Crews who install large flat screens in offices, schools and meeting rooms often work in buildings without a lift that takes the load. Today four people carry a screen up the stairs and then hold it at shoulder height in front of its wall bracket. They need a powered stair-climbing hand truck with a powered lift. One person should be able to drive it on the stairs, while a helper is at hand for loading. The same truck also carries cabinets and crated equipment.

The screen's front must not be scratched, and it must not fall off in either direction, upright or on the stairs. If the driver lets go, or the power fails, truck and load must stay where they are. The truck works indoors, but crosses wet pavement from the van.

This is a middle-priced tool: buyers compare it with hire charges, so cost matters, but not above safety. The maker is a small metal fabrication shop. It cannot pay for moulds or casting patterns at this volume, and it has no oven to heat treat a welded frame.

| Need | Target or limit |
|---|---|
| Payload | 200 kg |
| Largest screen | 1,835 × 1,102 × 65 mm, 70 kg |
| Stairs at full payload | up to 35° |
| Speed along the stairs | at least 4.5 m/min |
| Climb on one charge, full payload | 30 storeys of 3 m |
| Screen's lower edge above the floor | from 110 mm or less to 1,300 mm or more |
| Time for a full raise | 40 s at most |
| Width, for stairs and doors | 700 mm at most |
| Height, upright with the handle down | 2,000 mm at most |
| Empty mass | 65 kg at most |
| Electrical system | 24 V, 350 W |
| Yearly volume | 60 |

---

**What the stairs and the floor ask**

I allow 57 kg for the truck, so 257 kg, or 2,521 N, climbs. On 35°, with a friction of 0.2 where the climbing gear slides on its supports, the pull is 2,521 × (0.574 + 0.2 × 0.819) = 1,859 N.

Upright, the payload's middle lies 334 mm ahead of the wheel axle. That gives 1,962 N × 0.334 m = 655 N m, and the truck's own weight adds about 25. The feet must carry this 680 N m.

**Tracks instead of stepping wheels**

A three-wheel cluster is simple, but it lifts the whole weight over each step. For a 180 mm riser on 35° the steps are 314 mm apart, so the cluster's arm is 181 mm and the torque 2,521 × 0.181 = 456 N m. A track spreads the climb evenly. On a pulley of 52.6 mm pitch radius it needs 1,859 × 0.0526 = 98 N m. I choose two tracks 50 mm wide.

They are bought timing belts with outside cleats and an inside guide rib. A polyethylene rail backs each run on the stair side. One shaft drives both tracks, so the truck climbs straight.

**Turning the shaft with 350 W**

A 350 W motor gives 1.11 N m at 3000 rpm. Through a 100:1 worm gearbox at 55 %, and a chain from 11 to 20 teeth, the shaft gets 1.11 × 100 × 0.55 × 20/11 × 0.98 = 109 N m at 16.5 rpm, or 5.4 m/min. I rate it at 108.

- The chain pulls 108 / 0.0406 = 2.7 kN; an 08B chain breaks at about 18 kN.
- The shaft is 42CrMo4, 28 mm under the sprocket, 24 under the pulleys and 20 in its sealed 6004 bearings.
- At 55 % the worm can run back, so a 2 N m spring brake sits on the motor. The load on 35° puts at most 2,521 × 0.574 × 0.0526 / 182 = 0.42 N m on it.

**From wheels to tracks at a landing**

On the flat the truck rolls on two 225 mm air-tyred wheels. The tyres stay 23 mm inside the tracks' backs, so they pass the nosings untouched. The lower idlers sit 78 mm behind the axle and 36.5 above it. With the mast leaned to 35° above a landing, cleats and tyres touch the floor together.

**A strap winch and a single mast**

A telescopic mast would be shorter, but 2,000 mm of door height allows a fixed one that needs no second stage. A lift screw would hold without a brake, but at about 35 % efficiency it needs 2,420 N × 0.05 m/s / 0.35 = 346 W. A planetary strap winch at 70 % needs 173 W, and it is bought complete with motor and brake.

The 2,420 N covers payload, carriage and roller friction. The winch gives 0.8 × 216 × 0.7 = 121 N m, or 2.9 kN on a full drum of 42 mm radius. Its 1 N m brake holds 216 N m at the drum, against 2,420 × 0.042 = 102. The strap is rated at 20 kN.

The winch is 326 mm long and the mast 340 wide, so the drum must sit 72 mm left of the middle. The strap then pulls the carriage askew, and side rollers 215 mm apart take 1,962 × 72 / 215 = 657 N from the payload.

**Carriage and screen**

Two S355 blades reach through 9 mm slits into the uprights, which serve as roller tracks. The payload acts about 245 mm ahead of the strap. Eight acetal rollers share each end of the couple: 1,962 × 245 / 215 / 8 = 280 N each when upright. On 35° the payload's middle, 551 mm above the lower rollers, leans on the upper ones: (1,607 × 551 − 1,125 × 245) / 215 / 8 = 355 N each.

The screen stands in a rubber-lined tray with its glass toward the mast. Two steel posts rise behind it, each with a lined hook that slides down over the top edge and is clamped by a star knob. On stairs each hook takes 1,962 × cos 35° / 4 = 402 N. At 1,115 mm that puts 152 MPa on the foot of a 30 × 40 × 2 post, so the posts are S355.

**A frame that stays soft at its welds**

Mast, feet and winch shelf are 6061-T6 box and plate, TIG welded in a jig. Without an oven the metal beside a weld keeps only about 110 MPa.

- The feet, 30 × 30 × 4, see 65 MPa where the wheel plates end: 646 N × 320 mm / 3,199 mm³.
- Each slit upright, 30 × 50 × 3, sees 1,962 × 277.5 / 2 / 4,760 = 57 MPa.
- The handle is a bent tube, bonded and pinned into its sockets so that it keeps its temper. It pins at 0, 60 and 120°.

**Shapes for sixty a year**

Tubes and bars are sawn, then drilled where needed. Plates are laser cut, so their outlines are free. The crawler's covers are 5052 sheet, 1.5 mm where folded, with plain bends and one rolled crown. Shafts and rollers are turned; the backing rails and motor plate are milled. The carriage is steel, welded and powder coated before its rollers go in. Switch box and chain guard are printed nylon, since a mould would never pay. Wheels, pulleys, tracks, gearmotor, winch, battery and switches are bought.

**Power and leads**

A plug-in 24 V, 13.6 Ah pack sits in the crawler with a 23 A fuse, isolator, contactor and controller; one motor runs at a time. Both limit switches are on the mast, so no lead follows the carriage. The winch unplugs at the crawler's deck. The handle's lead runs down the right of the mast and inside the bow to hold-to-run rockers and a latching stop button.

**Building and servicing it**

The crawler is built up from its left plate. Each track goes on together with its pulley and idler, because the guide rib won't pass over mounted wheels. The crawler then hangs in the mast on the axle and an upper rod. The carriage slides in from above before the top bar closes the mast; the strap and handle follow. Four screws free the hood over the battery, and four more its keeper and ear.

**Verdicts**

- Payload 200 kg: on the stairs it depends on the pull at 35°, below. Upright at full height, stability is to be tested.
- Screen: met; 66 mm between the linings.
- Cabinets and crates: missed if they are thicker than 66 mm, since tray and posts are welded to the forks. Both must unbolt, with a strap for such loads; their depth has to be worked out.
- 35°: 108 N m against 98, but against 101 if the changes below bring the truck to 65 kg. That is close for a guessed friction, so the pull at full load is to be tested, and so is the cleats' grip on the nosings.
- Speed: met, 5.4 m/min.
- Thirty storeys: one takes 5.23 m / 5.4 m/min at 18 A, or 0.29 Ah, so the pack gives about 47. To be tested.
- Lower edge: met, 93.5 to 1,473 mm between the buffers; the limit switches stop it 1 mm earlier at each end.
- Full raise: met, 1,380 mm at 50 mm/s is 28 s.
- Width: met for the truck, 620 mm over the tray; missed with the largest screen. It rides crosswise, so with it stairs and doors must be wider than 1,835 mm. Must 700 mm hold with it aboard? That would take another carriage, so the buyer must say.
- Height: met, 1,766 mm. With the handle swung over the top it is about 1,855.
- Mass: met as drawn. I aimed at 50 kg; the pieces add up to about 57. Whether the changes below fit in the 8 kg left has to be worked out.
- 24 V, 350 W: met at the track motor's shaft, 1.11 N m at 3000 rpm. It draws 24 V × 18 A = 432 W, so the limit is missed if it means input. That would take a lower current limit, and slower gearing to keep the pull, so the buyer must say which.
- Holding without power: met by calculation for both brakes, to be tested.
- Staying put on the wheels with hands off: missed. Leaned back, the truck can roll away or fall either way; the remedy is below.
- Staying put on the stairs with hands off: missed. The tracks' straight run is 521 mm and the steps are 314 mm apart, so at times a single nosing carries the truck, and the driver must keep it in balance. On flatter stairs of 150 × 330 mm they are 362 mm apart, so the run must grow upward past 2 × 362 = 724 mm, under a higher winch shelf, and the load must ride raised, since with the fork down its weight can fall below both nosings. How far for each has to be worked out.
- One driver on the stairs: not shown. The force at the handle while a single nosing carries the truck has to be worked out.
- Screen held both ways, glass unmarked: to be tested.
- Screen borne until it hangs: missed. The lift brings it to its height, but the crew must carry it over the last 160 mm; the remedy is below.
- Wet pavement: the 6004 bearings are sealed, but the service cover has vents. To be tested.
- Sixty a year: no moulds or patterns needed. Price: not costed; before release it must be, and compared with hire charges.

Some weak spots remain. Tipping back a full 200 kg takes 680 N m / 1.61 m = 420 N at the raised handle, so the helper is needed there. The wheels have no brake, and there is no rear prop. It needs both: a brake that grips when the driver lets go, and a fold-out prop for the full load. The brake's torque, and a place for the prop where it clears the stairs, have to be worked out. With the feet against the wall, the screen's back is still 160 mm from it, and two posts stand behind its middle. The crew must take off the hooks and hand the screen across. The posts must move to the mast's side, clear of the glass, and slide out with the tray, so that the lift bears the screen until it hangs. How the slide carries 70 kg that far out has to be worked out.

Open points, not yet in the model that follows:

- Before release: longer tracks under a higher winch shelf, wheel brake, rear prop, a tray and posts that slide and unbolt, and a strap for cabinets and crates (8 kg left).
- Before that: the buyer's word on width, and on what the 350 W means.

design.py (build123d, millimetres) builds the pieces and their assembly, and ends with product, the parts list, where each made piece names the folder of its shop programs. Its other words: bodies: what moves as one, the first standing still; joins: how the copies of a body hold; joints: a tree, each at 0 in the pose drawn; after: joints that move first; holds_by: the pair that keeps a setting, or hand, or load; stops: copies that meet at the end of a range; couples: gears, screws, belts and cables; followers: pushed along until they touch; cables: drawn only; order: each copy with the way it comes from, and how far; show: about six seconds of the product at work; comes_out: pulls right out; carries: the load of its use; yearly: how many are made in a year; spec: the ratings, loads, sizes and flows of such a product; drives: what moves each axis; tools: tool points with their payload; unit: two parts of one bought reducer or screw; harnesses: wires and cables with their ends, holds and runs, cut to length. Part 1 of 4:

FILE: design.py
"""Tracked stair climber with a strap lift for flat screens, rated 200 kg.

x runs along the axle, +y toward the load, z up. In the crawler, u is y measured from the track shafts.
"""
import math

from build123d import *


SIDES = (-1, 1)
LEFT, RIGHT, BACK, AHEAD, DOWN, UP = (-1, 0, 0), (1, 0, 0), (0, -1, 0), (0, 1, 0), (0, 0, -1), (0, 0, 1)
STANDING = (Align.CENTER, Align.CENTER, Align.MIN)
HANGING = (Align.CENTER, Align.CENTER, Align.MAX)

# ISO metric coarse threads, ISO 273 clearance holes, ISO 10642 countersinks
PITCH = {3: 0.5, 4: 0.7, 5: 0.8, 6: 1, 8: 1.25}
TAP_DRILL = {3: 2.5, 4: 3.3, 5: 4.2, 6: 5, 8: 6.8}
CLEAR = {3: 3.4, 4: 4.5, 5: 5.5, 6: 6.6, 8: 9}
SINK = {4: 9, 5: 11.2}

# Stock
SKIN, SHEET, PLATE, HEAVY_PLATE = 1.5, 2, 4, 6
BEND_R = 2
EDGE = 0.5  # chamfer on turned edges
LEAD = 1  # chamfer on shaft ends
SHAFT_D, SHAFT_HOLE = 20, 20.3
SLIP_D, RUNNING_D = 19.99, 19.95  # shafts under clamped rings and keyed hubs, and under the wheels and the head roller
BEARING_D, BEARING_W, BEARING_RING = 42, 12, 27  # 6004-2RS
CLIP_GROOVE_D, CLIP_GROOVE_W, CLIP_T = 19, 1.3, 1.2  # DIN 471 for a 20 shaft

# Mast
MAST_H, MAST_X = 1763, 155
UPRIGHT_W, UPRIGHT_D = 30, 50
UPRIGHT_WALL, UPRIGHT_SLOT = 3, 9  # slit toward the load as a roller track
MAST_IN, MAST_OUT = MAST_X - UPRIGHT_W / 2, MAST_X + UPRIGHT_W / 2
TOP_BAR_D, TOP_BAR_Z, TOP_BAR_L = 24, 1746, 2 * MAST_IN
RAIL_W, RAIL_D, RAIL_WALL, RAIL_Z, RAIL_L = 20, 40, 2, 925, 805
RAIL_IN, RAIL_Y = MAST_IN - RAIL_W, (RAIL_D - UPRIGHT_D) / 2
CLIP_ZS = {-1: (1175,), 1: (1175, 1320)}  # cable clips on the left and right rail
STICK_Y, STICK_ZS, STICK_RAIL_ZS = -18, {-1: (190, 255, 445, 590, 735, 880), 1: (445, 590, 735)}, {-1: (950, 1065, 1285, 1395, 1515), 1: (950, 1065)}  # stick-on clips on uprights and rails
TUBE, TUBE_WALL, SHELF_WALL = 25, 2, 3
RUNG_ZS = (990, 1363, 1440)
PAD_WALL, PAD_L = 2.5, 228
CROSS_Y = -2
SHELF_Z, SHELF_BACK = 833, -146  # underside of the shelf, and the rear end of its arms
CROSS_ZS = (30, 345, SHELF_Z - TUBE / 2)
SHELF_HOLES, GROMMET_HOLE = ((60, -72), (112, -44)), 20  # for the winch's and the handle's leads
SHELF_TIE, TIE_SLOT = (-72, -62), (9, 4)  # a bridge for a cable tie
FOOT, FOOT_WALL, FOOT_L = 30, 4, 445  # also the shelf arms' section; 64 MPa beside the welds at the rated load
VENT_D, VENT_AT = 4, 30  # vents of welded tubes
BUFFER_D, BUFFER_H, BUFFER_Y = 20, 15, 90
RIVET_NUT_HOLE, RIVET_NUT_HT, RIVET_HOLE = 9, 1.5, 4.1
CRUSH_D, CRUSH_WALL, CRUSH_L = 12, 1.5, UPRIGHT_W - 2 * UPRIGHT_WALL  # keeps the top bar's bolt from closing the upright
WHEEL_PLATE = [(-25, 8, 10), (150, 8, 5), (150, 175, 20), (18, 195, 15), (18, 245, 5), (-42, 245, 15), (-80, 130, 20), (-80, 95, 20)]
WHEEL_PLATE_WINDOW = [(45, 50, 12), (126, 50, 12), (126, 152, 12), (45, 164, 12)]
HANGER_Y, HANGER_Z = -40, 565
LUG_L, LUG_H, LUG_EYE = 74, 54, 20
HANGER_L = 2 * (MAST_OUT + HEAVY_PLATE) + 0.6
SLEEVE_D = 24
AXLE_BORE = 12  # the axle is drawn tube

# Wheels: the tyres stay 23 inside the tracks' backs, and the lugs reach a landing with the mast at 35 degrees
AXLE_Y, WHEEL_D, TYRE_W, TYRE_T = -56, 225, 72, 7
AXLE_Z = WHEEL_D / 2
HUB_X, HUB_L, HUB_SEAT, HUB_BEARING_W = 190, 75, 47, 14
RIM_D, RIM_W, RIM_PCD = 100, 48, 78
WHEEL_WASHER_T = 3
AXLE_CLIP_X = HUB_X + HUB_L + WHEEL_WASHER_T
AXLE_L = 2 * (AXLE_CLIP_X + 7)

# Handle
HANDLE_Z, HANDLE_X, HANDLE_REACH, HANDLE_DROOP = 1383, 218, 426, 10
HANDLE_SWING = 120  # pinned half way to tip the load back, and for stairs over the mast's head, short of the load's way up
BOW_D, BOW_WALL, BOW_R, BOW_START = 28, 2.5, 65, 16
BOW_HOLE, BOW_EXIT = 12, 110  # the control lead runs inside the bow
HANDLE_HUB_D, HANDLE_HUB_L, HUB_FLOAT = 60, 40, 0.5
BOSS_D, BOSS_BASE, BOSS_NECK, BOSS_FLANGE = 40, 7, 30, 9.5
HANDLE_BOSS_L = HANDLE_X - HANDLE_HUB_L / 2 - HUB_FLOAT - MAST_OUT
PIVOT_D, PIVOT_L, PIVOT_HOLE, PIVOT_COUNTERBORE, PIVOT_THREAD = 10, 40, 10.1, (17, 7.5), 22  # ISO 7379 shoulder screw
PIVOT_SUNK = PIVOT_L - (HANDLE_HUB_L - PIVOT_COUNTERBORE[1]) - 2 * HUB_FLOAT
LOCK_R, LOCK_D, LOCK_HOLE, LOCK_L, LOCK_SLOT = 21, 8, 8.2, 58.5, 8.5  # detent pin, and the stop pin opposite in its slot
STOP_SWING = HANDLE_SWING - math.degrees((LOCK_SLOT - LOCK_D) / LOCK_R)  # on either stop the pin holes are in line
SOCKET_D, SOCKET_L, SOCKET_BORE = 36, 70, 36.1
BOW_PIN_D, BOW_PIN_L, BOW_PIN_AT = 6, 35, 55  # the bow is bonded and pinned in its sockets, and so keeps its temper
BOX_X, BOX_L, BOX_H, BOX_DEPTH, CAP_DEPTH, BOX_WALL, BOX_R, BOX_GAP = 0, 116, 48, 62, 21, 2.5, 6, 0.3
PEG_X, PEG_D = -30, 10  # a peg in the cap keeps the box from turning on the bow
BOX_SCREWS = [(x, y) for x in (-52, 52) for y in (-18.5, 18.5)]
BOX_TIE_X = -18  # inside the box, the control lead is tied to the bow ahead of its soldered ends
ROCKER_XS, ROCKER_CUT = (-38, 10, -20), (13, 19.2)  # tracks, lift and speed; they face the operator in every setting of the handle
ROCKER_RIB, ROCKER_RIB_SPAN = (3, 28, 9), 23  # two ribs guard the lift's rocker
LAMP_AT, LAMP_HOLE, STOP_AT, STOP_HOLE = (34, 14), 8.2, 42, 16.2

# Winch and strap
STRAP_X, STRAP_W, STRAP_T = -72, 50, 2
WINCH_Y, WINCH_FOOT = -72, 66
WINCH_Z = SHELF_Z + PLATE + WINCH_FOOT
WINCH_BOLT_X, WINCH_BOLT_Y = 50, 38
DRUM_D, DRUM_W, DRUM_FLANGE_D, COIL_TURNS = 40, 54, 108, 7  # three turns stay on the drum with the fork down
COIL_R = DRUM_D / 2 + (COIL_TURNS + 1.5) * STRAP_T
WINCH_CASE_D, WINCH_MOTOR_D = 90, 66
SUN_D, PLANET_D = 15, 30  # pitch circles of three like stages
STAGE_RATIO = 2 + 2 * PLANET_D / SUN_D
STAGE_AT = (52, -69, -48)  # middles of the first, second and third stage, from the drum's
HEAD_Z, HEAD_D, HEAD_FLANGE_D, HEAD_L, HEAD_W = 1657, 56, 68, 60, STRAP_W + 1
HEAD_SEAT, HEAD_BORE = BEARING_D - 0.02, 37
HEAD_SHAFT_L = 2 * RAIL_IN - 1
HEAD_CLIP = HEAD_L / 2 + 0.3
HEAD_GROOVES = (STRAP_X - HEAD_CLIP - CLIP_GROOVE_W, STRAP_X + HEAD_CLIP)
HEAD_SEAT_END = HEAD_GROOVES[1] + CLIP_GROOVE_W / 2
SADDLE_T, SADDLE_W, SADDLE_UP, SADDLE_DOWN, KEEPER_UP = 12, 38, 30, 45, 12.7

# Carriage
FORK_X, FORK_Y, FORK_Z, FORK_L = 150, 31, 850, 335
FORK_W, FORK_H, FORK_WALL = 30, 40, 2
FORK_TOP = FORK_Z + FORK_H
POST_L = 200
SLAT, SLAT_WALL, SLAT_X = 20, 1.5, 100
GUIDE_PLAY = 1.4  # takes up the tolerances of the slit and welded uprights
GUIDE_D, GUIDE_W, GUIDE_PIN_D, GUIDE_PIN_L = UPRIGHT_D - 2 * UPRIGHT_WALL - GUIDE_PLAY, 7.5, 10, 20
GUIDE_SHIFT = GUIDE_PLAY / 2  # the pins are staggered, so that the loaded fork is level
GUIDES = ((-GUIDE_SHIFT, 25), (-GUIDE_SHIFT, 70), (GUIDE_SHIFT, 240), (GUIDE_SHIFT, 285))  # in tandem: 300 N on a roller at the rated load
SIDE_ROLLER_D, SIDE_ROLLER_L, SIDE_PIN_D, SIDE_PIN_L = UPRIGHT_W - 2 * UPRIGHT_WALL - GUIDE_PLAY, 20, 4, 35
SIDE_ROLLER_Y, SIDE_ROLLER_ZS = 0.5, (-10, 205)  # the strap pulls off centre: 660 N at each height at the rated load
BLADE_H, BLADE_BACK, BLADE_TAIL = 310, -17, (21, -32)
BLADE_SLOT, BLADE_SLOT_AT = (85, 22), (6, 138)
LIFT_DOWN, LIFT_UP = FOOT + RIVET_NUT_HT + BUFFER_H - FORK_Z, TOP_BAR_Z - BUFFER_D / 2 - BLADE_H - FORK_Z  # travel from the place as drawn
HORN_L, HORN_H = 46, 13  # the blade's horn, welded under the fork's heel
ANCHOR_D, ANCHOR_UP, ANCHOR_GAP = 16, 18, STRAP_W + 1
ANCHOR_Y, ANCHOR_Z = FORK_Y + FORK_W / 2, FORK_TOP + ANCHOR_UP
EYE_L = 110
SCREEN_W, SCREEN_H, SCREEN_T = 1835, 1102, 65
LINING_T, LINING_W = 3, 20  # rubber on the tray's lips and in the hooks
SCREEN_ROOM = SCREEN_T + 2 * LINING_T + 1
TRAY_L, TRAY_W, TRAY_LIP, TRAY_Y = 620, SCREEN_ROOM + 2 * SHEET, 29, 277.5
TRAY_PAD, TRAY_PAD_XS, LIP_PAD_L = (70, 68, 5), (FORK_X, 270), 600
STRIKER_Z = FORK_Z + 110
STRIKER = [(-135, 58, 0), (-122, 58, 3), (-122, 17, 2), (-135, 17, 2)]
LIMIT_X, LIMIT_Y, LIMIT_T, LIMIT_REACH = -90, 13, 10.3, 10.6  # V3 limit switches
LIMIT_LEVER, LIMIT_SLOT = 50, (10, 4)  # each is set in its slots to trip 1 mm before the buffers
LIMIT_ZS = (STRIKER_Z + LIFT_DOWN - LIMIT_REACH, STRIKER_Z + HEAVY_PLATE + LIFT_UP + LIMIT_REACH)
LIMIT_HOLES = ((-11.1, 5.15), (11.1, -5.15))
LIMIT_HINGE = (-11.5, 8.2, LIMIT_T / 2)
SCREEN_Z = FORK_TOP + SHEET + TRAY_PAD[2]

# Backrest: two posts behind the screen, each with a hook that slides down over its top edge; 150 MPa at their feet with the rated load on stairs
HOOK_W, HOOK_T, HOOK_H = 25, 4, 35
HOOK_SPAN, HOOK_Z = SCREEN_ROOM + 2 * HOOK_T, SCREEN_Z + SCREEN_H + LINING_T + HOOK_T
CLAMP_W, CLAMP_D, CLAMP_WALL, CLAMP_L, KNOB_UP = 35, 45, 2, 60, 14
BACK_POST_Y, BACK_POST_L, BACK_TIES_UP = TRAY_Y + (HOOK_SPAN + CLAMP_D) / 2, 1115, (300, 600)
WELD_NUT_FLATS, WELD_NUT_H = 14, 6.5  # DIN 929 M8
KNOB_D, KNOB_H, KNOB_HUB, KNOB_INSERT, KNOB_STUD = 40, 26, (14, 13), (9, 15), 16  # DIN 6336 M8

# Tracks: ISO 5296 section H teeth inside, lugs outside
UNIT_Y, IDLER_Z = -134, 149  # low enough to drive over the top step
BELT_PITCH, PULLEY_TEETH, BELT_TEETH, LUGS = 12.7, 26, 108, 18
CENTRES = (BELT_TEETH - PULLEY_TEETH) / 2 * BELT_PITCH
DRIVE_Z = IDLER_Z + CENTRES
PITCH_R = PULLEY_TEETH * BELT_PITCH / (2 * math.pi)
PULLEY_R, BELT_BACK_R, LUG_R, TRACK_W = 51.9, 58, 70, 50
TOOTH_H, TOOTH_TIP, TOOTH_ROOT = 2.3, 4.4, 6.1
LUG_RAMP, LUG_TIP, LUG_FACE = 26, 12, 3
PULLEY_GROOVE = (4.6, 6.7, 2.8)  # floor, mouth, depth
PULLEY_RIM_R, PULLEY_HUB_R, PULLEY_WEB = 40, 20, 8
RIB_W, RIB_R, RIB_GROOVE_W, RIB_GROOVE_R = 8, 44, 9, 43.5  # the track's guide rib runs in pulley, idler and rail
IDLER_R, IDLER_W, IDLER_BORE = PULLEY_R - TOOTH_H, 43, 36
IDLER_VOIDS, IDLER_VOID_D, IDLER_VOID_R = 8, 14, 32
IDLER_END_D, IDLER_TRAVEL = 14, 6
YOKE_T, YOKE_W, YOKE_SPAN, YOKE_TOP, YOKE_END, YOKE_HOLE = 4, 35, 53.4, 57, 16, 20.25
ADJUSTER_X, ADJUSTER_SEAT = 14.5, 5.8  # a key reaches them through the cheek's lower window

# Crawler housing
BAY = 88  # half the width between the side plates
TRACK_ROOM = TRACK_W + 4
SIDE_OUT = BAY + PLATE
TRACK_X, CHEEK_X = SIDE_OUT + TRACK_ROOM / 2, SIDE_OUT + TRACK_ROOM
CHEEK_R, HOOD_R, HOOD_Z, HOOD_SLOPE = 50, 50, 255, 30  # the track's back stands 8 proud of the metal
DECK_R, LAP_AT, LAP_W = HOOD_R - SKIN, 21, 16  # down the slope, the hood laps over the deck
BAY_U, LIP_Z, COVER_Z, COVER_T = 114, 636, 233, 1  # the wall toward the mast
BAR, BAR_SCREW_X = 16, 38
HOOD_BAR, LIP_BAR = (-6, HOOD_Z - 12), (BAY_U - SKIN - BAR / 2, LIP_Z + 9)
TRAY_BAR, COVER_BAR = (0, 411), (BAY_U - BAR / 2, 390)  # the chain has 17 of room on each side of the tray's bar
CROSS_BARS = (HOOD_BAR, LIP_BAR, TRAY_BAR, COVER_BAR)
BAR_CLIP_XS = (-62, -48, 25, 60)  # stick-on clips on the cover's bar
COVER_SCREW_ZS = (COVER_Z + 9, COVER_BAR[1], LIP_BAR[1])
COVER_VENT_ZS = (295, 595)  # for motor and controller
SPACER_ZS, SPACER_W, SPACER_T, SPACER_SCREW_US = (222, 357, 500, 608), 50, 12, (-17, 17)
BACKING_L, BACKING_W, BACKING_T, BACKING_Z, BACKING_NOSE = 465, 46, 24.5, IDLER_Z + CENTRES / 2, 3  # its mitred ends reach in beside pulley and idler
BACKING_COUNTERBORE, BACKING_GROOVE = (10, 13.5), SPACER_W / 2 + BACKING_T - RIB_GROOVE_R
CHEEK_FOOT = [(-CHEEK_R, 128, CHEEK_R), (-28, 106, 10), (18, 125, 10), (18, 173, 10), (-20, 173, 8), (-20, 207, 8), (CHEEK_R, 212, 8)]
CHEEK_WINDOWS, CHEEK_WINDOW_W = ((250, 335), (399, 557)), 44
HOUSING_D, HOUSING_L, HOUSING_SPIGOT, HOUSING_LIP, HOUSING_PCD = 68, 15, 48, 36, 59
PORT_U, PORT_ZS, PORT_D = 88, (320, 360), 16.2  # glands and the charging socket

# Track drive
SHAFT_BODY_D, SHAFT_SHOULDER, SHAFT_END = 28, TRACK_X - TRACK_W / 2, CHEEK_X + BEARING_W - 0.5
PULLEY_BORE, PULLEY_SEAT_D = 24, 23.99  # the shaft steps down to the pulleys, and again to the bearings
PULLEY_SEAT_END = SHAFT_SHOULDER + TRACK_W - 0.5  # short of the hub's face, so that the end screw clamps the pulley
PULLEY_KEY, SPROCKET_KEY = (8, 7, 36, 4, 15.3), (8, 7, 28, 4, 17.3)  # DIN 6885: width, height, length, depth in the shaft, hub's floor
CHAIN_X, CHAIN_PITCH, CHAIN_ROLLER, CHAIN_LINKS = -77.5, 12.7, 8.51, 92  # ISO 606 08B-1
CHAIN_TEETH = (20, 11)
CHAIN_RUNS, CHAIN_STEP = CHAIN_LINKS - sum(CHAIN_TEETH) / 2, (CHAIN_TEETH[0] - CHAIN_TEETH[1]) / math.pi
CHAIN_CENTRES = CHAIN_PITCH / 4 * (CHAIN_RUNS + math.sqrt(CHAIN_RUNS ** 2 - 2 * CHAIN_STEP ** 2))
SPROCKET_T, SPROCKET_L, SPROCKET_HUBS, SPROCKET_NECK = 7.2, 28, (60, 37), (30, 8)
SPROCKET_KEY_X = CHAIN_X + (SPROCKET_L - SPROCKET_T) / 2
KEYWAYS = [(-TRACK_X, PULLEY_BORE, PULLEY_KEY), (TRACK_X, PULLEY_BORE, PULLEY_KEY), (SPROCKET_KEY_X, SHAFT_BODY_D, SPROCKET_KEY)]
GEAR_X, GEAR_Z, GEAR_R, WORM_U, WORM_RATIO = 10, DRIVE_Z - CHAIN_CENTRES, 44, 45, 100
GEAR_BOLTS = [(x, z) for x in (-31, 31) for z in (-26, 26)]
MOTOR_PLATE_T, MOTOR_PLATE_H, MOTOR_PLATE_Z, MOTOR_SLIDE = 10, 120, 191, 4
MOTOR_PLATE_SCREWS = (-45, 0, 45)
GUARD_R, GUARD_DEPTH, GUARD_WALL, GUARD_SLOT, GUARD_EAR = 37, 36, 2.5, 30, 14
GUARD_Z, GUARD_TOP, GUARD_SCREWS = GEAR_Z - MOTOR_SLIDE, HOOD_Z - 4, ((76, 229), (22, 126))

# Electrics
VOLTS, TRACK_AMPS, LIFT_AMPS = 24, 18, 13
BATTERY_W, BATTERY_H, BATTERY_D, BATTERY_X = 120, 180, 90, 18
BATTERY_EAR, BATTERY_PAD, BATTERY_PAD_X = (90, 20, 3), (25, 70, 4), 43
SEAT_Z, SEAT_W, SEAT_H = TRAY_BAR[1] + BAR / 2, BATTERY_W + 2 * SKIN + 1, 25  # the tray leads the battery onto its dock
BATTERY_Z = SEAT_Z + SKIN + BATTERY_PAD[2]
BATTERY_SCREWS = [(BATTERY_X + s * 35, BATTERY_Z + BATTERY_H + 12) for s in SIDES]
SEAT_TAB_W, SEAT_TAB_H, SEAT_TAB_SCREWS = 50, 20, [(s * 15, -12) for s in SIDES]  # folded down behind the tray
BATTERY_KEEPER_W, BATTERY_KEEPER_H, BATTERY_KEEPER_PAD_Z = 74, 56, 21  # holds the battery's foot when the truck lies back
DOCK_AT, DOCK_CUT, DOCK_NOSE, DOCK_TAIL, DOCK_PITCH = (54, 588), (30, 14), 14, 6, 9
CONTACT_T, CONTACT_W, CONTACT_TIP, CONTACT_TAIL = 2, 8, 24, 8
PANEL_U, PANEL_W, PANEL_FLANGE, PANEL_BOTTOM, PANEL_TOP = 52, 2 * BAY - 0.8, 32, 426, 626
PANEL_SCREW_U, PANEL_SCREW_ZS = 24, (455, 595)
BOARD_W, BOARD_H, BOARD_T, BOARD_X, BOARD_Z, STANDOFF_L = 100, 110, 1.6, -26, 498, 8
BOARD_HOLES = [(x, y) for x in (-45, 45) for y in (-50, 50)]
CONTACTOR_AT, CONTACTOR_EAR, CONTACTOR_STUD, CONTACTOR_H = (42, 500), 29, 11, 24
FUSE_AT, FUSE_EAR, FUSE_STUD, FUSE_H = (-3, 597), 30, 15, 14
CONTROL_FUSE_AT, CONTROL_FUSE_EAR, CONTROL_FUSE_TAB, CONTROL_FUSE_H = (73, 500), 27, 14, 8
PANEL_STUDS = [(x, z + s * ear) for (x, z), ear in ((CONTACTOR_AT, CONTACTOR_EAR), (CONTROL_FUSE_AT, CONTROL_FUSE_EAR)) for s in SIDES]
PANEL_STUDS += [(FUSE_AT[0] + s * FUSE_EAR, FUSE_AT[1]) for s in SIDES]
PANEL_CLIPS = ((76.5, 590), (61, 458))
DECK_AT = 48  # isolator and winch socket, down the slope
ISOLATOR_X, ISOLATOR_HOLE, ISOLATOR_STUD, ISOLATOR_DEPTH = 12, 22.3, 11, 24
PLUG_X, PLUG_CUT = -38, (53, 16)


# ---------------------------------------------------------------- features

def outline(corners):
    """A polygon from (x, y, corner radius)."""
    with BuildSketch() as sketch:
        with BuildLine():
            Polyline(*[c[:2] for c in corners], close=True)
        make_face()
        for x, y, r in corners:
            if r:
                fillet(sketch.vertices().sort_by_distance((x, y, 0))[0], r)
    return sketch.sketch


def half_section(points):
    """Half the section of a round piece, from (radius, z)."""
    return Plane.XZ * outline([(r, z, 0) for r, z in points])


def ring_points(outside, bore, length, edge=EDGE, start=0):
    """Half the section of a chamfered ring."""
    a, b, end = bore / 2, outside / 2, start + length
    return [(a + edge, start), (b - edge, start), (b, start + edge), (b, end - edge), (b - edge, end), (a + edge, end), (a, end - edge), (a, start + edge)]


def bent_section(corners, t):
    """The section of a sheet whose outer face runs clockwise through (x, y, inner radius); a negative radius bends the other way."""
    points = [Vector(x, y) for x, y, _ in corners]
    normals = [(b - a).normalized().rotate(Axis.Z, -90) for a, b in zip(points, points[1:])]
    inner = [p + (m + n) * (t / (1 + m.dot(n))) for p, m, n in zip(points, normals[:1] + normals, normals + normals[-1:])]
    return outline([(x, y, abs(r) + t * (r > 0)) for x, y, r in corners] + [(p.X, p.Y, abs(r) + t * (r < 0)) for p, (_, _, r) in zip(inner, corners)][::-1])


def box_section(w, h, wall):
    with BuildSketch() as sketch:
        Rectangle(w, h)
        Rectangle(w - 2 * wall, h - 2 * wall, mode=Mode.SUBTRACT)
    return sketch.sketch


def drilled(at, along, d, depth, **finish):
    return {"at": at, "along": along, "d": d, "depth": depth, **finish}


def tapped(at, along, size, length):
    return drilled(at, along, TAP_DRILL[size], length + 3 * PITCH[size], tap=size, tap_depth=length)


def countersunk(at, along, size):
    return drilled(at, along, CLEAR[size], PLATE + 2, countersink=SINK[size])


def cut_holes(holes):
    """Cuts drilled, reamed, tapped and countersunk holes into the piece that is being built."""
    for hole in holes:
        mouth, r = Plane(hole["at"], z_dir=hole["along"]), hole.get("ream", hole["d"]) / 2
        with Locations(mouth):
            Cylinder(r, hole["depth"], align=STANDING, mode=Mode.SUBTRACT)
            if "tap" in hole:
                Cylinder(hole["tap"] / 2, hole["tap_depth"], align=STANDING, mode=Mode.SUBTRACT)
            if "countersink" in hole:
                Cone(hole["countersink"] / 2, 0, hole["countersink"] / 2, align=STANDING, mode=Mode.SUBTRACT)
        with Locations(mouth.offset(hole["depth"])):
            Cone(r, 0, 0.6 * r, align=STANDING, mode=Mode.SUBTRACT)


def rounds(*steps, mode=Mode.ADD):
    """Cylinders on the z axis, each (diameter, from, to)."""
    for d, start, end in steps:
        with Locations((0, 0, start)):
            Cylinder(d / 2, end - start, align=STANDING, mode=mode)


def bores(*steps):
    rounds(*steps, mode=Mode.SUBTRACT)


def clip_groove(z):
    return half_section([(CLIP_GROOVE_D / 2, z), (SHAFT_D, z), (SHAFT_D, z + CLIP_GROOVE_W), (CLIP_GROOVE_D / 2, z + CLIP_GROOVE_W)])


# ---------------------------------------------------------------- sawn tubes

def vent(h, wall):
    return drilled((0, -h / 2, VENT_AT), AHEAD, VENT_D, wall + 2)


# width, height, wall, length, holes
TUBES = {
    "left rail": (RAIL_W, RAIL_D, RAIL_WALL, RAIL_L, [drilled((0, -RAIL_D / 2, z - RAIL_Z), AHEAD, RIVET_HOLE, 5) for z in CLIP_ZS[-1]]),
    "right rail": (RAIL_W, RAIL_D, RAIL_WALL, RAIL_L, [drilled((0, -RAIL_D / 2, z - RAIL_Z), AHEAD, RIVET_HOLE, 5) for z in CLIP_ZS[1]]),
    "rung": (TUBE, TUBE, TUBE_WALL, 2 * RAIL_IN, [vent(TUBE, TUBE_WALL)]),
    "cross member": (TUBE, TUBE, TUBE_WALL, 2 * MAST_IN, [vent(TUBE, TUBE_WALL)]),
    "shelf arm": (FOOT, FOOT, FOOT_WALL, -SHELF_BACK - UPRIGHT_D / 2, []),
    "shelf rail": (TUBE, TUBE, SHELF_WALL, 2 * MAST_IN, [vent(TUBE, SHELF_WALL)]),
    "foot": (FOOT, FOOT, FOOT_WALL, FOOT_L, [drilled((0, FOOT / 2, BUFFER_Y - UPRIGHT_D / 2), BACK, RIVET_NUT_HOLE, 6)]),
    "fork": (FORK_W, FORK_H, FORK_WALL, FORK_L, []),
    "fork beam": (FORK_W, FORK_H, FORK_WALL, 2 * FORK_X - FORK_W, [vent(FORK_H, FORK_WALL)]),
    "post": (FORK_W, FORK_W, FORK_WALL, POST_L, []),
    "back post": (FORK_W, FORK_H, FORK_WALL, BACK_POST_L, []),
    "clamp sleeve": (CLAMP_W, CLAMP_D, CLAMP_WALL, CLAMP_L, [drilled((CLAMP_W / 2, 0, KNOB_UP), LEFT, 10.5, CLAMP_WALL + 2)]),
    "fork tie": (TUBE, TUBE, SLAT_WALL, 2 * FORK_X - FORK_W, [vent(TUBE, SLAT_WALL)]),
    "slat": (SLAT, SLAT, SLAT_WALL, FORK_L - FORK_W - TUBE - 5, [vent(SLAT, SLAT_WALL)]),
}


def sawn_tube(name):
    w, h, wall, length, holes = TUBES[name]
    with BuildPart() as tube:
        extrude(box_section(w, h, wall), length)
        cut_holes(holes)
    return tube.part


def make_left_rail():
    return sawn_tube("left rail")


def make_right_rail():
    return sawn_tube("right rail")


def make_rung():
    return sawn_tube("rung")


def make_cross_member():
    return sawn_tube("cross member")


def make_shelf_arm():
    return sawn_tube("shelf arm")


def make_shelf_rail():
    return sawn_tube("shelf rail")


def make_foot():
    return sawn_tube("foot")


def make_fork():
    return sawn_tube("fork")


def make_fork_beam():
    return sawn_tube("fork beam")


def make_post():
    return sawn_tube("post")


def make_back_post():
    return sawn_tube("back post")


def make_clamp_sleeve():
    return sawn_tube("clamp sleeve")


def make_fork_tie():
    return sawn_tube("fork tie")


def make_slat():
    return sawn_tube("slat")


# ---------------------------------------------------------------- mast

UPRIGHT_HOLES = [drilled((-UPRIGHT_W / 2, 0, TOP_BAR_Z), RIGHT, CLEAR[8], UPRIGHT_W + 2)]


def make_upright():
    with BuildPart() as upright:
        extrude(box_section(UPRIGHT_W, UPRIGHT_D, UPRIGHT_WALL), MAST_H)
        Box(UPRIGHT_SLOT, UPRIGHT_D, MAST_H, align=(Align.CENTER, Align.MIN, Align.MIN), mode=Mode.SUBTRACT)
        cut_holes(UPRIGHT_HOLES)
    return upright.part


def rung_pad_corners():
    a, b = TUBE / 2, TUBE / 2 + PAD_WALL
    return [(b, -b - 3, 1), (b, b, 2.5), (-b, b, 2.5), (-b, -b - 3, 1), (-a, -b - 3, 1), (-a, a, 0), (a, a, 0), (a, -b - 3, 1)]


def make_rung_pad():
    with BuildPart() as pad:
        extrude(outline(rung_pad_corners()), PAD_L, UP)
    return pad.part


END_THREAD = 22  # M8 in the ends of bars and shafts


def tapped_bar(d, length):
    with BuildPart() as bar:
        Cylinder(d / 2, length)
        chamfer(bar.edges().filter_by(GeomType.CIRCLE), LEAD)
        cut_holes([tapped((0, 0, s * length / 2), (0, 0, -s), 8, END_THREAD) for s in SIDES])
    return bar.part


def make_top_bar():
    return tapped_bar(TOP_BAR_D, TOP_BAR_L)


def make_hanger_rod():
    return tapped_bar(SHAFT_D, HANGER_L)


def make_crush_tube():
    with BuildPart() as tube:
        rounds((CRUSH_D, 0, CRUSH_L))
        Hole(CRUSH_D / 2 - CRUSH_WALL)
    return tube.part


def make_wheel_plate():
    with BuildPart() as plate:
        extrude(outline(WHEEL_PLATE), HEAVY_PLATE, UP)
        extrude(outline(WHEEL_PLATE_WINDOW), HEAVY_PLATE, UP, mode=Mode.SUBTRACT)
        with Locations((AXLE_Y, AXLE_Z)):
            Hole(SHAFT_HOLE / 2)
    return plate.part


def make_hanger_lug():
    with BuildPart() as lug:
        extrude(outline([(-LUG_EYE, -LUG_EYE, 14), (LUG_L - LUG_EYE, LUG_EYE - LUG_H, 3), (LUG_L - LUG_EYE, LUG_EYE, 3), (-LUG_EYE, LUG_EYE, 14)]), HEAVY_PLATE, UP)
        with BuildSketch():
            SlotCenterToCenter(2, SHAFT_HOLE, rotation=90)  # takes up the welded mast's tolerance
        extrude(amount=HEAVY_PLATE, mode=Mode.SUBTRACT)
    return lug.part


def make_shelf():
    half = [(MAST_OUT - 8, SHELF_BACK + 5, 4), (MAST_OUT - 8, -32, 2), (MAST_IN - 11, -32, 3), (MAST_IN - 11, 0, 2)]
    with BuildPart() as shelf:
        extrude(outline(half + [(-x, y, r) for x, y, r in half[::-1]]), PLATE, UP)
        with Locations((STRAP_X, WINCH_Y)), GridLocations(2 * WINCH_BOLT_X, 2 * WINCH_BOLT_Y, 2, 2):
            Hole(CLEAR[8] / 2)
        with Locations(*SHELF_HOLES):
            Hole(GROMMET_HOLE / 2)
        with BuildSketch(), Locations(SHELF_TIE), GridLocations(0, 11, 1, 2):
            SlotOverall(*TIE_SLOT)
        extrude(amount=PLATE, mode=Mode.SUBTRACT)
    return shelf.part


SADDLE_HOLES = [drilled((-SADDLE_W / 2, KEEPER_UP, SADDLE_T / 2), RIGHT, CLEAR[5], 12), tapped((SADDLE_W / 2, KEEPER_UP, SADDLE_T / 2), LEFT, 5, 12)]


def make_head_saddle():
    with BuildPart() as saddle:
        with BuildSketch():
            with Locations((0, (SADDLE_UP - SADDLE_DOWN) / 2)):
                RectangleRounded(SADDLE_W, SADDLE_UP + SADDLE_DOWN, 3)
            with Locations((0, SADDLE_UP)):
                SlotCenterToCenter(2 * SADDLE_UP, SHAFT_HOLE, rotation=90, mode=Mode.SUBTRACT)
        extrude(amount=SADDLE_T)
        cut_holes(SADDLE_HOLES)
    return saddle.part


def switch_tab(root, facing):
    """Carries a limit switch whose lever faces up (1) or down (-1); welded to the mast at x = root."""
    low, high = sorted((-15 * facing, 29 * facing))
    with BuildPart() as tab:
        extrude(outline([(root - LIMIT_X, low, 0), (18, low, 4), (18, high, 4), (root - LIMIT_X, high, 0)]), PLATE, UP)
        with BuildSketch(), Locations(*[(-x, facing * y) for x, y in LIMIT_HOLES]):
            SlotOverall(*LIMIT_SLOT, rotation=90)
        extrude(amount=PLATE, mode=Mode.SUBTRACT)
    return tab.part


def make_lower_switch_tab():
    return switch_tab(-MAST_IN, 1)


def make_upper_switch_tab():
    return switch_tab(-RAIL_IN, -1)


AXLE_GROOVES, AXLE_SEAT_X = (-AXLE_CLIP_X - CLIP_GROOVE_W, AXLE_CLIP_X), HUB_X - 1


def make_axle():
    r = RUNNING_D / 2
    half = [(SHAFT_D / 2, AXLE_SEAT_X), (r, AXLE_SEAT_X), (r, AXLE_L / 2 - LEAD), (r - LEAD, AXLE_L / 2), (AXLE_BORE / 2, AXLE_L / 2)]
    with BuildPart() as axle:
        revolve(half_section(half + [(x, -z) for x, z in half[::-1]]), Axis.Z)
        for z in AXLE_GROOVES:
            revolve(clip_groove(z), Axis.Z, mode=Mode.SUBTRACT)
    return axle.part


def make_head_shaft():
    """Bright bar; the bearings slide on from the left, over a turned seat."""
    r, seat, end = SHAFT_D / 2, RUNNING_D / 2, HEAD_SHAFT_L / 2
    with BuildPart() as shaft:
        revolve(half_section([(0, -end), (seat - LEAD, -end), (seat, LEAD - end), (seat, HEAD_SEAT_END), (r, HEAD_SEAT_END), (r, end - LEAD), (r - LEAD, end), (0, end)]), Axis.Z)
        for z in HEAD_GROOVES:
            revolve(clip_groove(z), Axis.Z, mode=Mode.SUBTRACT)
    return shaft.part


# outside, bore, length
RINGS = {
    "spacer sleeve": (SLEEVE_D, 20.5, MAST_OUT - SIDE_OUT - 0.5),
    "wheel spacer": (SLEEVE_D, 20.5, HUB_X - MAST_OUT - HEAVY_PLATE - 0.5),
    "handle socket": (SOCKET_D, BOW_D + 0.15, SOCKET_L),
    "guide roller": (GUIDE_D, GUIDE_PIN_D + 0.1, GUIDE_W),
    "side roller": (SIDE_ROLLER_D, SIDE_PIN_D + 0.1, SIDE_ROLLER_L),
}


def turned_ring(name):
    with BuildPart() as ring:
        revolve(half_section(ring_points(*RINGS[name])), Axis.Z)
    return ring.part


def make_spacer_sleeve():
    return turned_ring("spacer sleeve")


def make_wheel_spacer():
    return turned_ring("wheel spacer")


def make_guide_roller():
    return turned_ring("guide roller")


def make_side_roller():
    return turned_ring("side roller")


def bearing_seat(seat, bore):
    """Radius and depth along a seat for a 6004."""
    return [(seat / 2 + EDGE, 0), (seat / 2, EDGE), (seat / 2, BEARING_W), (bore / 2, BEARING_W)]


HEAD_INSIDE = bearing_seat(HEAD_SEAT, HEAD_BORE)


def make_head_roller():
    half = [(HEAD_FLANGE_D / 2, HEAD_L / 2 - EDGE), (HEAD_FLANGE_D / 2 - EDGE, HEAD_L / 2)] + [(r, HEAD_L / 2 - depth) for r, depth in HEAD_INSIDE]
    with BuildPart() as roller:
        revolve(half_section(half + [(r, -z) for r, z in half[::-1]]), Axis.Z)
        revolve(half_section([(HEAD_D / 2, -HEAD_W / 2), (HEAD_D, -HEAD_W / 2), (HEAD_D, HEAD_W / 2), (HEAD_D / 2, HEAD_W / 2)]), Axis.Z, mode=Mode.SUBTRACT)
    return roller.part


# ---------------------------------------------------------------- handle

# The boss's x points to the middle one of its three pin holes, and its slot lies opposite.
BOSS_OUTSIDE = [(BOSS_D / 2 - LEAD, 0), (BOSS_D / 2, LEAD), (BOSS_D / 2, HANDLE_BOSS_L - BOSS_FLANGE), (HANDLE_HUB_D / 2 - LEAD, HANDLE_BOSS_L - BOSS_FLANGE),
                (HANDLE_HUB_D / 2, HANDLE_BOSS_L - BOSS_FLANGE + LEAD)]
BOSS_LOCKS = [(LOCK_R * math.cos(math.radians(k * HANDLE_SWING / 2)), LOCK_R * math.sin(math.radians(k * HANDLE_SWING / 2))) for k in (-1, 0, 1)]
BOSS_HOLES = [tapped((0, 0, HANDLE_BOSS_L), DOWN, 8, PIVOT_THREAD)]
HUB_LOCKS = [(0, s * LOCK_R) for s in SIDES]


def make_handle_boss():
    r = HANDLE_HUB_D / 2
    with BuildPart() as boss:
        revolve(half_section([(0, 0), *BOSS_OUTSIDE, (r, HANDLE_BOSS_L - LEAD), (r - LEAD, HANDLE_BOSS_L), (0, HANDLE_BOSS_L)]), Axis.Z)
        with BuildSketch(Plane.XY.offset(BOSS_BASE)):
            Circle(r)
            Circle(BOSS_NECK / 2, mode=Mode.SUBTRACT)
        extrude(amount=HANDLE_BOSS_L - BOSS_FLANGE - BOSS_BASE, mode=Mode.SUBTRACT)  # room for the pin's ball
        with BuildSketch(Plane.XY.offset(HANDLE_BOSS_L)):
            with BuildLine(mode=Mode.PRIVATE):
                arc = CenterArc((0, 0), LOCK_R, 180 - STOP_SWING / 2, STOP_SWING)
            SlotArc(arc, LOCK_SLOT)
            with Locations(*BOSS_LOCKS):
                Circle(LOCK_HOLE / 2)
        extrude(amount=BOSS_FLANGE, dir=DOWN, mode=Mode.SUBTRACT)
        cut_holes(BOSS_HOLES)
        bores((PIVOT_D, HANDLE_BOSS_L - PIVOT_SUNK, HANDLE_BOSS_L))
    return boss.part


def make_handle_hub():
    with BuildPart() as hub:
        rounds((HANDLE_HUB_D, 0, HANDLE_HUB_L))
        chamfer(hub.edges().filter_by(GeomType.CIRCLE), LEAD)
        with Locations((0, 0, HANDLE_HUB_L)):
            CounterBoreHole(PIVOT_HOLE / 2, PIVOT_COUNTERBORE[0] / 2, PIVOT_COUNTERBORE[1])
        with Locations(*HUB_LOCKS):
            Hole(LOCK_D / 2)
        with Locations(Plane((-BOW_START, 0, HANDLE_HUB_L / 2), z_dir=LEFT)):
            Cylinder(SOCKET_BORE / 2, HANDLE_HUB_D, align=STANDING, mode=Mode.SUBTRACT)
    return hub.part


SOCKET_HOLES = [drilled((SOCKET_D / 2, 0, BOW_PIN_AT - BOW_START), LEFT, BOW_PIN_D, SOCKET_D + 1)]


def make_handle_socket():
    with BuildPart() as socket:
        add(turned_ring("handle socket"))
        cut_holes(SOCKET_HOLES)
    return socket.part


BOW_LEAD_HOLES = [drilled((BOX_X, -BOW_D / 2 - HANDLE_REACH, 0), AHEAD, BOW_HOLE, 8), drilled((HANDLE_X - BOW_D / 2, -BOW_EXIT, 0), RIGHT, BOW_HOLE, 8)]
BOW_HOLES = [*BOW_LEAD_HOLES, drilled((BOX_X + PEG_X, BOW_D / 2 - HANDLE_REACH, 0), BACK, PEG_D + 0.3, 8)]
BOW_HOLES += [drilled((s * (HANDLE_X + BOW_D / 2), -BOW_PIN_AT, 0), (-s, 0, 0), BOW_PIN_D, BOW_D + 1) for s in SIDES]


def make_handle_bow():
    with BuildPart() as bow:
        with BuildLine():
            FilletPolyline((-HANDLE_X, -BOW_START), (-HANDLE_X, -HANDLE_REACH), (HANDLE_X, -HANDLE_REACH), (HANDLE_X, -BOW_START), radius=BOW_R)
        with BuildSketch(Plane((-HANDLE_X, -BOW_START, 0), z_dir=BACK)):
            Circle(BOW_D / 2)
            Circle(BOW_D / 2 - BOW_WALL, mode=Mode.SUBTRACT)
        sweep()
        cut_holes(BOW_HOLES)
    return bow.part


def box_half(depth):
    """Half the switch box: a cup with four screw posts, open toward the bow, which lies along x."""
    with BuildPart() as half:
        with BuildSketch(Plane.XY.offset(BOX_GAP)):
            RectangleRounded(BOX_L, BOX_H, BOX_R)
        extrude(amount=depth - BOX_GAP)
        fillet(half.edges().group_by(Axis.Z)[-1], BOX_WALL + 1)
        with BuildSketch():
            RectangleRounded(BOX_L - 2 * BOX_WALL, BOX_H - 2 * BOX_WALL, BOX_R - BOX_WALL)
            with Locations(*BOX_SCREWS):
                Circle(4.5, mode=Mode.SUBTRACT)
        extrude(amount=depth - BOX_WALL, mode=Mode.SUBTRACT)
        Cylinder(BOW_D / 2, BOX_L, rotation=(0, 90, 0), mode=Mode.SUBTRACT)
    return half.part


def make_switch_box():
    with BuildPart() as box:
        add(box_half(BOX_DEPTH))
        with Locations(*BOX_SCREWS):
            bores((2.3, 0, 14))
        with Locations(*[(x, 0, BOX_DEPTH) for x in ROCKER_XS]):
            Box(*ROCKER_CUT, 3 * BOX_WALL, mode=Mode.SUBTRACT)
        with BuildSketch(Plane.XY.offset(BOX_DEPTH)), Locations((ROCKER_XS[1], 0)), GridLocations(ROCKER_RIB_SPAN, 0, 2, 1):
            RectangleRounded(*ROCKER_RIB[:2], 1)
        extrude(amount=ROCKER_RIB[2])
        with Locations((*LAMP_AT, BOX_DEPTH)):
            Cylinder(LAMP_HOLE / 2, 3 * BOX_WALL, mode=Mode.SUBTRACT)
        with Locations((BOX_L / 2, 0, STOP_AT)):
            Cylinder(STOP_HOLE / 2, 3 * BOX_WALL, rotation=(0, 90, 0), mode=Mode.SUBTRACT)
    return box.part


CAP_SEAT = 9


def make_switch_box_cap():
    with BuildPart() as cap:
        add(box_half(CAP_DEPTH))
        with Locations(*BOX_SCREWS):
            bores((CLEAR[3], 0, CAP_SEAT), (6.2, CAP_SEAT, CAP_DEPTH))
        with Locations((-PEG_X, 0)):
            rounds((PEG_D, BOW_D / 2 - BOW_WALL - 1, CAP_DEPTH - 1), (PEG_D + 4, BOW_D / 2 + BOX_GAP, CAP_DEPTH - 1))
    return cap.part


# ---------------------------------------------------------------- carriage

BLADE_OUTLINE = [(BLADE_BACK, BLADE_TAIL[1], 4), (*BLADE_TAIL, 4), (BLADE_TAIL[0], -HORN_H, 2), (FORK_Y + HORN_L, -HORN_H, 8), (FORK_Y + HORN_L, 0, 0), (FORK_Y, 0, 0),
                 (FORK_Y, FORK_H + POST_L - 5, 0), (-BLADE_BACK, BLADE_H, 6), (BLADE_BACK, BLADE_H, 6)]
BLADE_HOLES = [drilled((y, z, HEAVY_PLATE), DOWN, 9.7, HEAVY_PLATE + 4, ream=GUIDE_PIN_D - 0.02) for y, z in GUIDES]
BLADE_EDGE_HOLES = [drilled((BLADE_BACK, z, HEAVY_PLATE / 2), RIGHT, 3.8, SIDE_PIN_L + 2, ream=SIDE_PIN_D - 0.02) for z in SIDE_ROLLER_ZS]


def make_blade():
    with BuildPart() as blade:
        with BuildSketch():
            add(outline(BLADE_OUTLINE))
            with Locations(*[(SIDE_ROLLER_Y, z) for z in SIDE_ROLLER_ZS]):
                RectangleRounded(SIDE_ROLLER_L + 0.6, SIDE_ROLLER_D + 3, 1, mode=Mode.SUBTRACT)
            with Locations(BLADE_SLOT_AT):
                SlotOverall(*BLADE_SLOT, rotation=90, mode=Mode.SUBTRACT)
        extrude(amount=HEAVY_PLATE, dir=UP)
        cut_holes(BLADE_HOLES + BLADE_EDGE_HOLES)
    return blade.part


def make_anchor_lug():
    w = FORK_W / 2
    with BuildPart() as lug:
        extrude(outline([(-w, -ANCHOR_UP, 0), (w, -ANCHOR_UP, 0), (w, 22, 12), (-w, 22, 12)]), HEAVY_PLATE, UP)
        Hole((ANCHOR_D + 0.3) / 2)
    return lug.part


def make_striker():
    with BuildPart() as striker:
        extrude(outline(STRIKER), HEAVY_PLATE, UP)
    return striker.part


SCREEN_TRAY = [(TRAY_W / 2, TRAY_LIP, 0), (TRAY_W / 2, 0, BEND_R), (-TRAY_W / 2, 0, BEND_R), (-TRAY_W / 2, TRAY_LIP, 0)]


def make_screen_tray():
    with BuildPart() as tray:
        extrude(Plane.YZ * bent_section(SCREEN_TRAY, SHEET), TRAY_L / 2, both=True)
    return tray.part


def flat_pad(length, width, t):
    with BuildPart() as pad:
        with BuildSketch():
            RectangleRounded(length, width, 4)
        extrude(amount=t)
    return pad.part


def make_screen_pad():
    return flat_pad(*TRAY_PAD)


def make_lip_pad():
    return flat_pad(LIP_PAD_L, LINING_W, LINING_T)


def make_hook_pad():
    return flat_pad(HOOK_W, LINING_W, LINING_T)


def make_battery_pad():
    return flat_pad(*BATTERY_PAD)


HOOK = [(-HOOK_SPAN / 2, -HOOK_H, 0), (-HOOK_SPAN / 2, 0, HOOK_T), (HOOK_SPAN / 2, 0, HOOK_T), (HOOK_SPAN / 2, -HOOK_H, 0)]


def make_clamp_hook():
    with BuildPart() as hook:
        extrude(Plane.YZ * bent_section(HOOK, HOOK_T), HOOK_W / 2, both=True)
    return hook.part


# ---------------------------------------------------------------- crawler

def slope_z(u, r):
    """Height of the slope that leaves a circle of radius r about the drive shaft."""
    return DRIVE_Z + (r - u * math.sin(math.radians(HOOD_SLOPE))) / math.cos(math.radians(HOOD_SLOPE))


def on_slope(down, r):
    """The frame so far down that slope, its z outward."""
    return Pos(0, 0, DRIVE_Z) * Rot(-HOOD_SLOPE, 0, 0) * Pos(0, down, r)


def slope_point(down, r):
    return tuple(on_slope(down, r).position)[1:]


def from_inside(side, places, size):
    """Countersunk holes in the face of a left (-1) or right (1) plate that looks toward the middle."""
    return [countersunk((u, z, PLATE * (side < 0)), (0, 0, side), size) for u, z in places]


SPACER_SCREWS = [(u, z) for z in SPACER_ZS for u in SPACER_SCREW_US]
HOUSING_SCREWS = [(HOUSING_PCD / 2 * math.cos(math.radians(a)), HOUSING_PCD / 2 * math.sin(math.radians(a))) for a in (0, 120, 240)]
MOTOR_PLATE_EDGE = [(BAY_U - MOTOR_PLATE_T / 2, MOTOR_PLATE_Z + z) for z in MOTOR_PLATE_SCREWS]
PANEL_SCREWS = [(PANEL_U + PANEL_SCREW_U, z) for z in PANEL_SCREW_ZS]


def side_plate_holes(side):
    guard = [tapped((u, z, PLATE), DOWN, 4, PLATE + 2) for u, z in GUARD_SCREWS if side < 0]
    return from_inside(side, SPACER_SCREWS, 5) + from_inside(-side, PANEL_SCREWS, 4) + guard


def idler_slot():
    with BuildSketch() as slot, Locations((0, IDLER_Z)):
        SlotCenterToCenter(2 * IDLER_TRAVEL, IDLER_END_D + 0.3, rotation=90)
    return slot.sketch


def side_plate(side):
    edge, sole = BAY_U + 4, AXLE_Z - 22
    corners = [(-CHEEK_R, IDLER_Z - 43, CHEEK_R), (60, sole, 20), (edge, sole, 20), (edge, slope_z(edge, CHEEK_R), 6), (-CHEEK_R, slope_z(-CHEEK_R, CHEEK_R), CHEEK_R)]
    with BuildPart() as plate:
        extrude(outline(corners), PLATE, UP)
        extrude(idler_slot(), PLATE, mode=Mode.SUBTRACT)
        with Locations((0, DRIVE_Z)):
            Hole(SHAFT_BODY_D / 2 + 1.5)
        with Locations((AXLE_Y - UNIT_Y, AXLE_Z), (HANGER_Y - UNIT_Y, HANGER_Z)):
            Hole(SHAFT_HOLE / 2)
        with Locations(*CROSS_BARS, *MOTOR_PLATE_EDGE):
            Hole(CLEAR[5] / 2)
        with Locations(*[(PORT_U, z) for z in PORT_ZS]):
            Hole(PORT_D / 2)
        cut_holes(side_plate_holes(side))
    return plate.part


def make_left_side_plate():
    return side_plate(-1)


def make_right_side_plate():
    return side_plate(1)


def cheek_holes(side):
    return from_inside(side, [(u, DRIVE_Z + z) for u, z in HOUSING_SCREWS], 4)


def cheek(side):
    with BuildPart() as plate:
        extrude(outline([*CHEEK_FOOT, (CHEEK_R, DRIVE_Z, 0), (-CHEEK_R, DRIVE_Z, 0)]), PLATE, UP)
        with Locations((0, DRIVE_Z)):
            rounds((2 * CHEEK_R, 0, PLATE))
            Hole(HOUSING_SPIGOT / 2 + 0.1)
        with BuildSketch():
            for low, high in CHEEK_WINDOWS:
                with Locations((0, (low + high) / 2)):
                    RectangleRounded(CHEEK_WINDOW_W, high - low, 6)
        extrude(amount=PLATE, mode=Mode.SUBTRACT)
        with Locations(*[(u, SPACER_ZS[2]) for u in SPACER_SCREW_US]):
            rounds((20, 0, PLATE))  # ears in the window
        extrude(idler_slot(), PLATE, mode=Mode.SUBTRACT)
        with Locations(*SPACER_SCREWS):
            Hole(CLEAR[5] / 2)
        cut_holes(cheek_holes(side))
    return plate.part


def make_left_cheek():
    return cheek(-1)


def make_right_cheek():
    return cheek(1)


CROSS_BAR_HOLES = [tapped((s * BAY, 0, 0), (-s, 0, 0), 5, 15) for s in SIDES] + [tapped((k * BAR_SCREW_X, 0, BAR / 2), DOWN, 5, BAR + 2) for k in (-1, 0, 1)]


def make_cross_bar():
    with BuildPart() as bar:
        Box(2 * BAY, BAR, BAR)
        cut_holes(CROSS_BAR_HOLES)
    return bar.part


TRACK_SPACER_HOLES = [tapped((s * TRACK_ROOM / 2, u, 0), (-s, 0, 0), 5, 14) for s in SIDES for u in SPACER_SCREW_US] + [tapped((0, -SPACER_W / 2, 0), AHEAD, 5, 12)]
TENSION_SPACER_HOLES = TRACK_SPACER_HOLES + [tapped((s * ADJUSTER_X, 0, SPACER_T / 2), DOWN, 8, SPACER_T + 3) for s in SIDES]


def spacer(holes):
    with BuildPart() as block:
        Box(TRACK_ROOM, SPACER_W, SPACER_T)
        cut_holes(holes)
    return block.part


def make_track_spacer():
    return spacer(TRACK_SPACER_HOLES)


def make_tension_spacer():
    return spacer(TENSION_SPACER_HOLES)

def make_backing_rail():
    tip = BACKING_L / 2
    half = [(tip - BACKING_T, 0, 0), (tip - BACKING_NOSE / 2, BACKING_T - BACKING_NOSE / 2, 0), (tip - BACKING_NOSE, BACKING_T, 0)]
    with BuildPart() as rail:
        extrude(Plane.XZ * outline(half + [(-x, z, r) for x, z, r in half[::-1]]), BACKING_W / 2, both=True)
        with Locations((0, 0, BACKING_T)):
            Box(BACKING_L, RIB_GROOVE_W, BACKING_GROOVE, align=HANGING, mode=Mode.SUBTRACT)
        with Locations(*[(z - BACKING_Z, 0, BACKING_T) for z in SPACER_ZS]):
            CounterBoreHole(CLEAR[5] / 2, BACKING_COUNTERBORE[0] / 2, BACKING_COUNTERBORE[1])
    return rail.part


MOTOR_SLOTS = [(GEAR_X + x, GEAR_Z - MOTOR_PLATE_Z + z) for x, z in GEAR_BOLTS]
MOTOR_PLATE_HOLES = [tapped((s * BAY, z, MOTOR_PLATE_T / 2), (-s, 0, 0), 5, 15) for s in SIDES for z in MOTOR_PLATE_SCREWS]
MOTOR_PLATE_HOLES += [tapped((s * BAR_SCREW_X, COVER_SCREW_ZS[0] - MOTOR_PLATE_Z, 0), UP, 5, MOTOR_PLATE_T + 2) for s in SIDES]


def make_motor_plate():
    with BuildPart() as plate:
        with BuildSketch():
            Rectangle(2 * BAY, MOTOR_PLATE_H)
            with Locations(*MOTOR_SLOTS):
                SlotCenterToCenter(2 * MOTOR_SLIDE, CLEAR[8], rotation=90, mode=Mode.SUBTRACT)
        extrude(amount=MOTOR_PLATE_T)
        cut_holes(MOTOR_PLATE_HOLES)
    return plate.part


def guard_section(r):
    with BuildSketch() as section, Locations((0, GUARD_Z)):
        Circle(r)
        Rectangle(2 * r, GUARD_TOP - GUARD_Z, align=(Align.CENTER, Align.MIN))
    return section.sketch


def make_chain_guard():
    """Shuts in the motor's sprocket below the hood; it comes off downward."""
    with BuildPart() as guard:
        extrude(guard_section(GUARD_R + GUARD_WALL), GUARD_DEPTH + GUARD_WALL)
        with BuildSketch():
            for u, z in GUARD_SCREWS:
                SlotCenterPoint((u / 2, (z + GUARD_Z) / 2), (u, z), GUARD_EAR)
        extrude(amount=PLATE)
        extrude(guard_section(GUARD_R), GUARD_DEPTH, mode=Mode.SUBTRACT)
        extrude(guard_section(GUARD_SLOT / 2), GUARD_DEPTH + GUARD_WALL, mode=Mode.SUBTRACT)
        with Locations(*GUARD_SCREWS):
            Hole(CLEAR[4] / 2)
    return guard.part


HOOD_W = 2 * BAY - 0.6
HOOD_FOOT_U = HOOD_BAR[0] - BAR / 2 - SKIN
HOOD = [(HOOD_FOOT_U, HOOD_BAR[1] - BAR / 2, 0), (HOOD_FOOT_U, HOOD_Z, -BEND_R), (-HOOD_R, HOOD_Z, BEND_R), (-HOOD_R, slope_z(-HOOD_R, HOOD_R), HOOD_R - SKIN),
        (*slope_point(LAP_AT + LAP_W / 2, HOOD_R), 0)]
CHAIN_NOTCH_X, CHAIN_NOTCH_H = -48, BEND_R + SKIN + 1
DECK_SECTION = [(*slope_point(LAP_AT - LAP_W / 2, DECK_R), 0), (BAY_U, slope_z(BAY_U, DECK_R), BEND_R), (BAY_U, LIP_Z, 0)]
DECK = on_slope(DECK_AT, DECK_R)
LAP_SCREWS = [on_slope(LAP_AT, HOOD_R) * Pos(s * BAR_SCREW_X, 0) for s in SIDES]
CLINCH_HOLE, STANDOFF_HOLE, STUD_HOLE = 5.4, 4.2, 4  # self-clinching M4 nut, M3 standoff, M4 stud


def make_hood():
    """Four screws free it, and bare the battery behind it."""
    with BuildPart() as hood:
        extrude(Plane.YZ * bent_section(HOOD, SKIN), HOOD_W / 2, both=True)
        with Locations((CHAIN_NOTCH_X, 0, HOOD_Z + CHAIN_NOTCH_H)):
            Box(BAY, 3 * HOOD_R, HOOD_R, align=(Align.MAX, Align.CENTER, Align.MAX), mode=Mode.SUBTRACT)
        with Locations(*[Plane((s * BAR_SCREW_X, HOOD_FOOT_U, HOOD_BAR[1]), z_dir=BACK) for s in SIDES]):
            Hole(CLEAR[5] / 2, 2 * SKIN)
        with Locations(*LAP_SCREWS):
            Hole(CLEAR[4] / 2, 2 * SKIN)
    return hood.part


def make_deck():
    with BuildPart() as deck:
        extrude(Plane.YZ * bent_section(DECK_SECTION, SKIN), HOOD_W / 2, both=True)
        with Locations(*[Plane((k * BAR_SCREW_X, BAY_U, LIP_BAR[1]), z_dir=AHEAD) for k in (-1, 0, 1)]):
            Hole(CLEAR[5] / 2, 2 * SKIN)
        with Locations(*LAP_SCREWS):
            Hole(CLINCH_HOLE / 2, 3 * SKIN)
        with Locations(DECK * Pos(ISOLATOR_X, 0)):
            Hole(ISOLATOR_HOLE / 2, 2 * SKIN)
        with Locations(DECK * Pos(PLUG_X, 0)):
            Box(*PLUG_CUT, 4 * SKIN, mode=Mode.SUBTRACT)
    return deck.part


COVER_SCREWS = [(s * BAR_SCREW_X, z) for s in SIDES for z in COVER_SCREW_ZS]


def make_service_cover():
    with BuildPart() as cover:
        with BuildSketch():
            with Locations((0, COVER_Z)):
                RectangleRounded(HOOD_W, LIP_BAR[1] + 10 - COVER_Z, 3, align=(Align.CENTER, Align.MIN))
            with Locations(*COVER_SCREWS):
                Circle(CLEAR[5] / 2, mode=Mode.SUBTRACT)
            with Locations((0, LIP_BAR[1] + 10)):
                SlotCenterToCenter(20, 12, rotation=90, mode=Mode.SUBTRACT)  # round the deck's own screw
            with Locations(*[(0, z) for z in COVER_VENT_ZS]), GridLocations(14, 0, 8, 1):
                SlotOverall(36, 4, rotation=90, mode=Mode.SUBTRACT)
        extrude(amount=COVER_T)
    return cover.part


SEAT = [(SEAT_W / 2, SEAT_H, 0), (SEAT_W / 2, 0, BEND_R), (-SEAT_W / 2, 0, BEND_R), (-SEAT_W / 2, SEAT_H, 0)]
SEAT_L, SEAT_SCREWS = 2 * (BATTERY_D - PANEL_U), [(x - BATTERY_X, 0) for x in (0, BAR_SCREW_X)]
SEAT_TAB_U = -SEAT_L / 2 - BEND_R - SKIN
SEAT_TAB = [(SEAT_TAB_U, -SEAT_TAB_H, 0), (SEAT_TAB_U, SKIN, BEND_R), (0, SKIN, 0)]
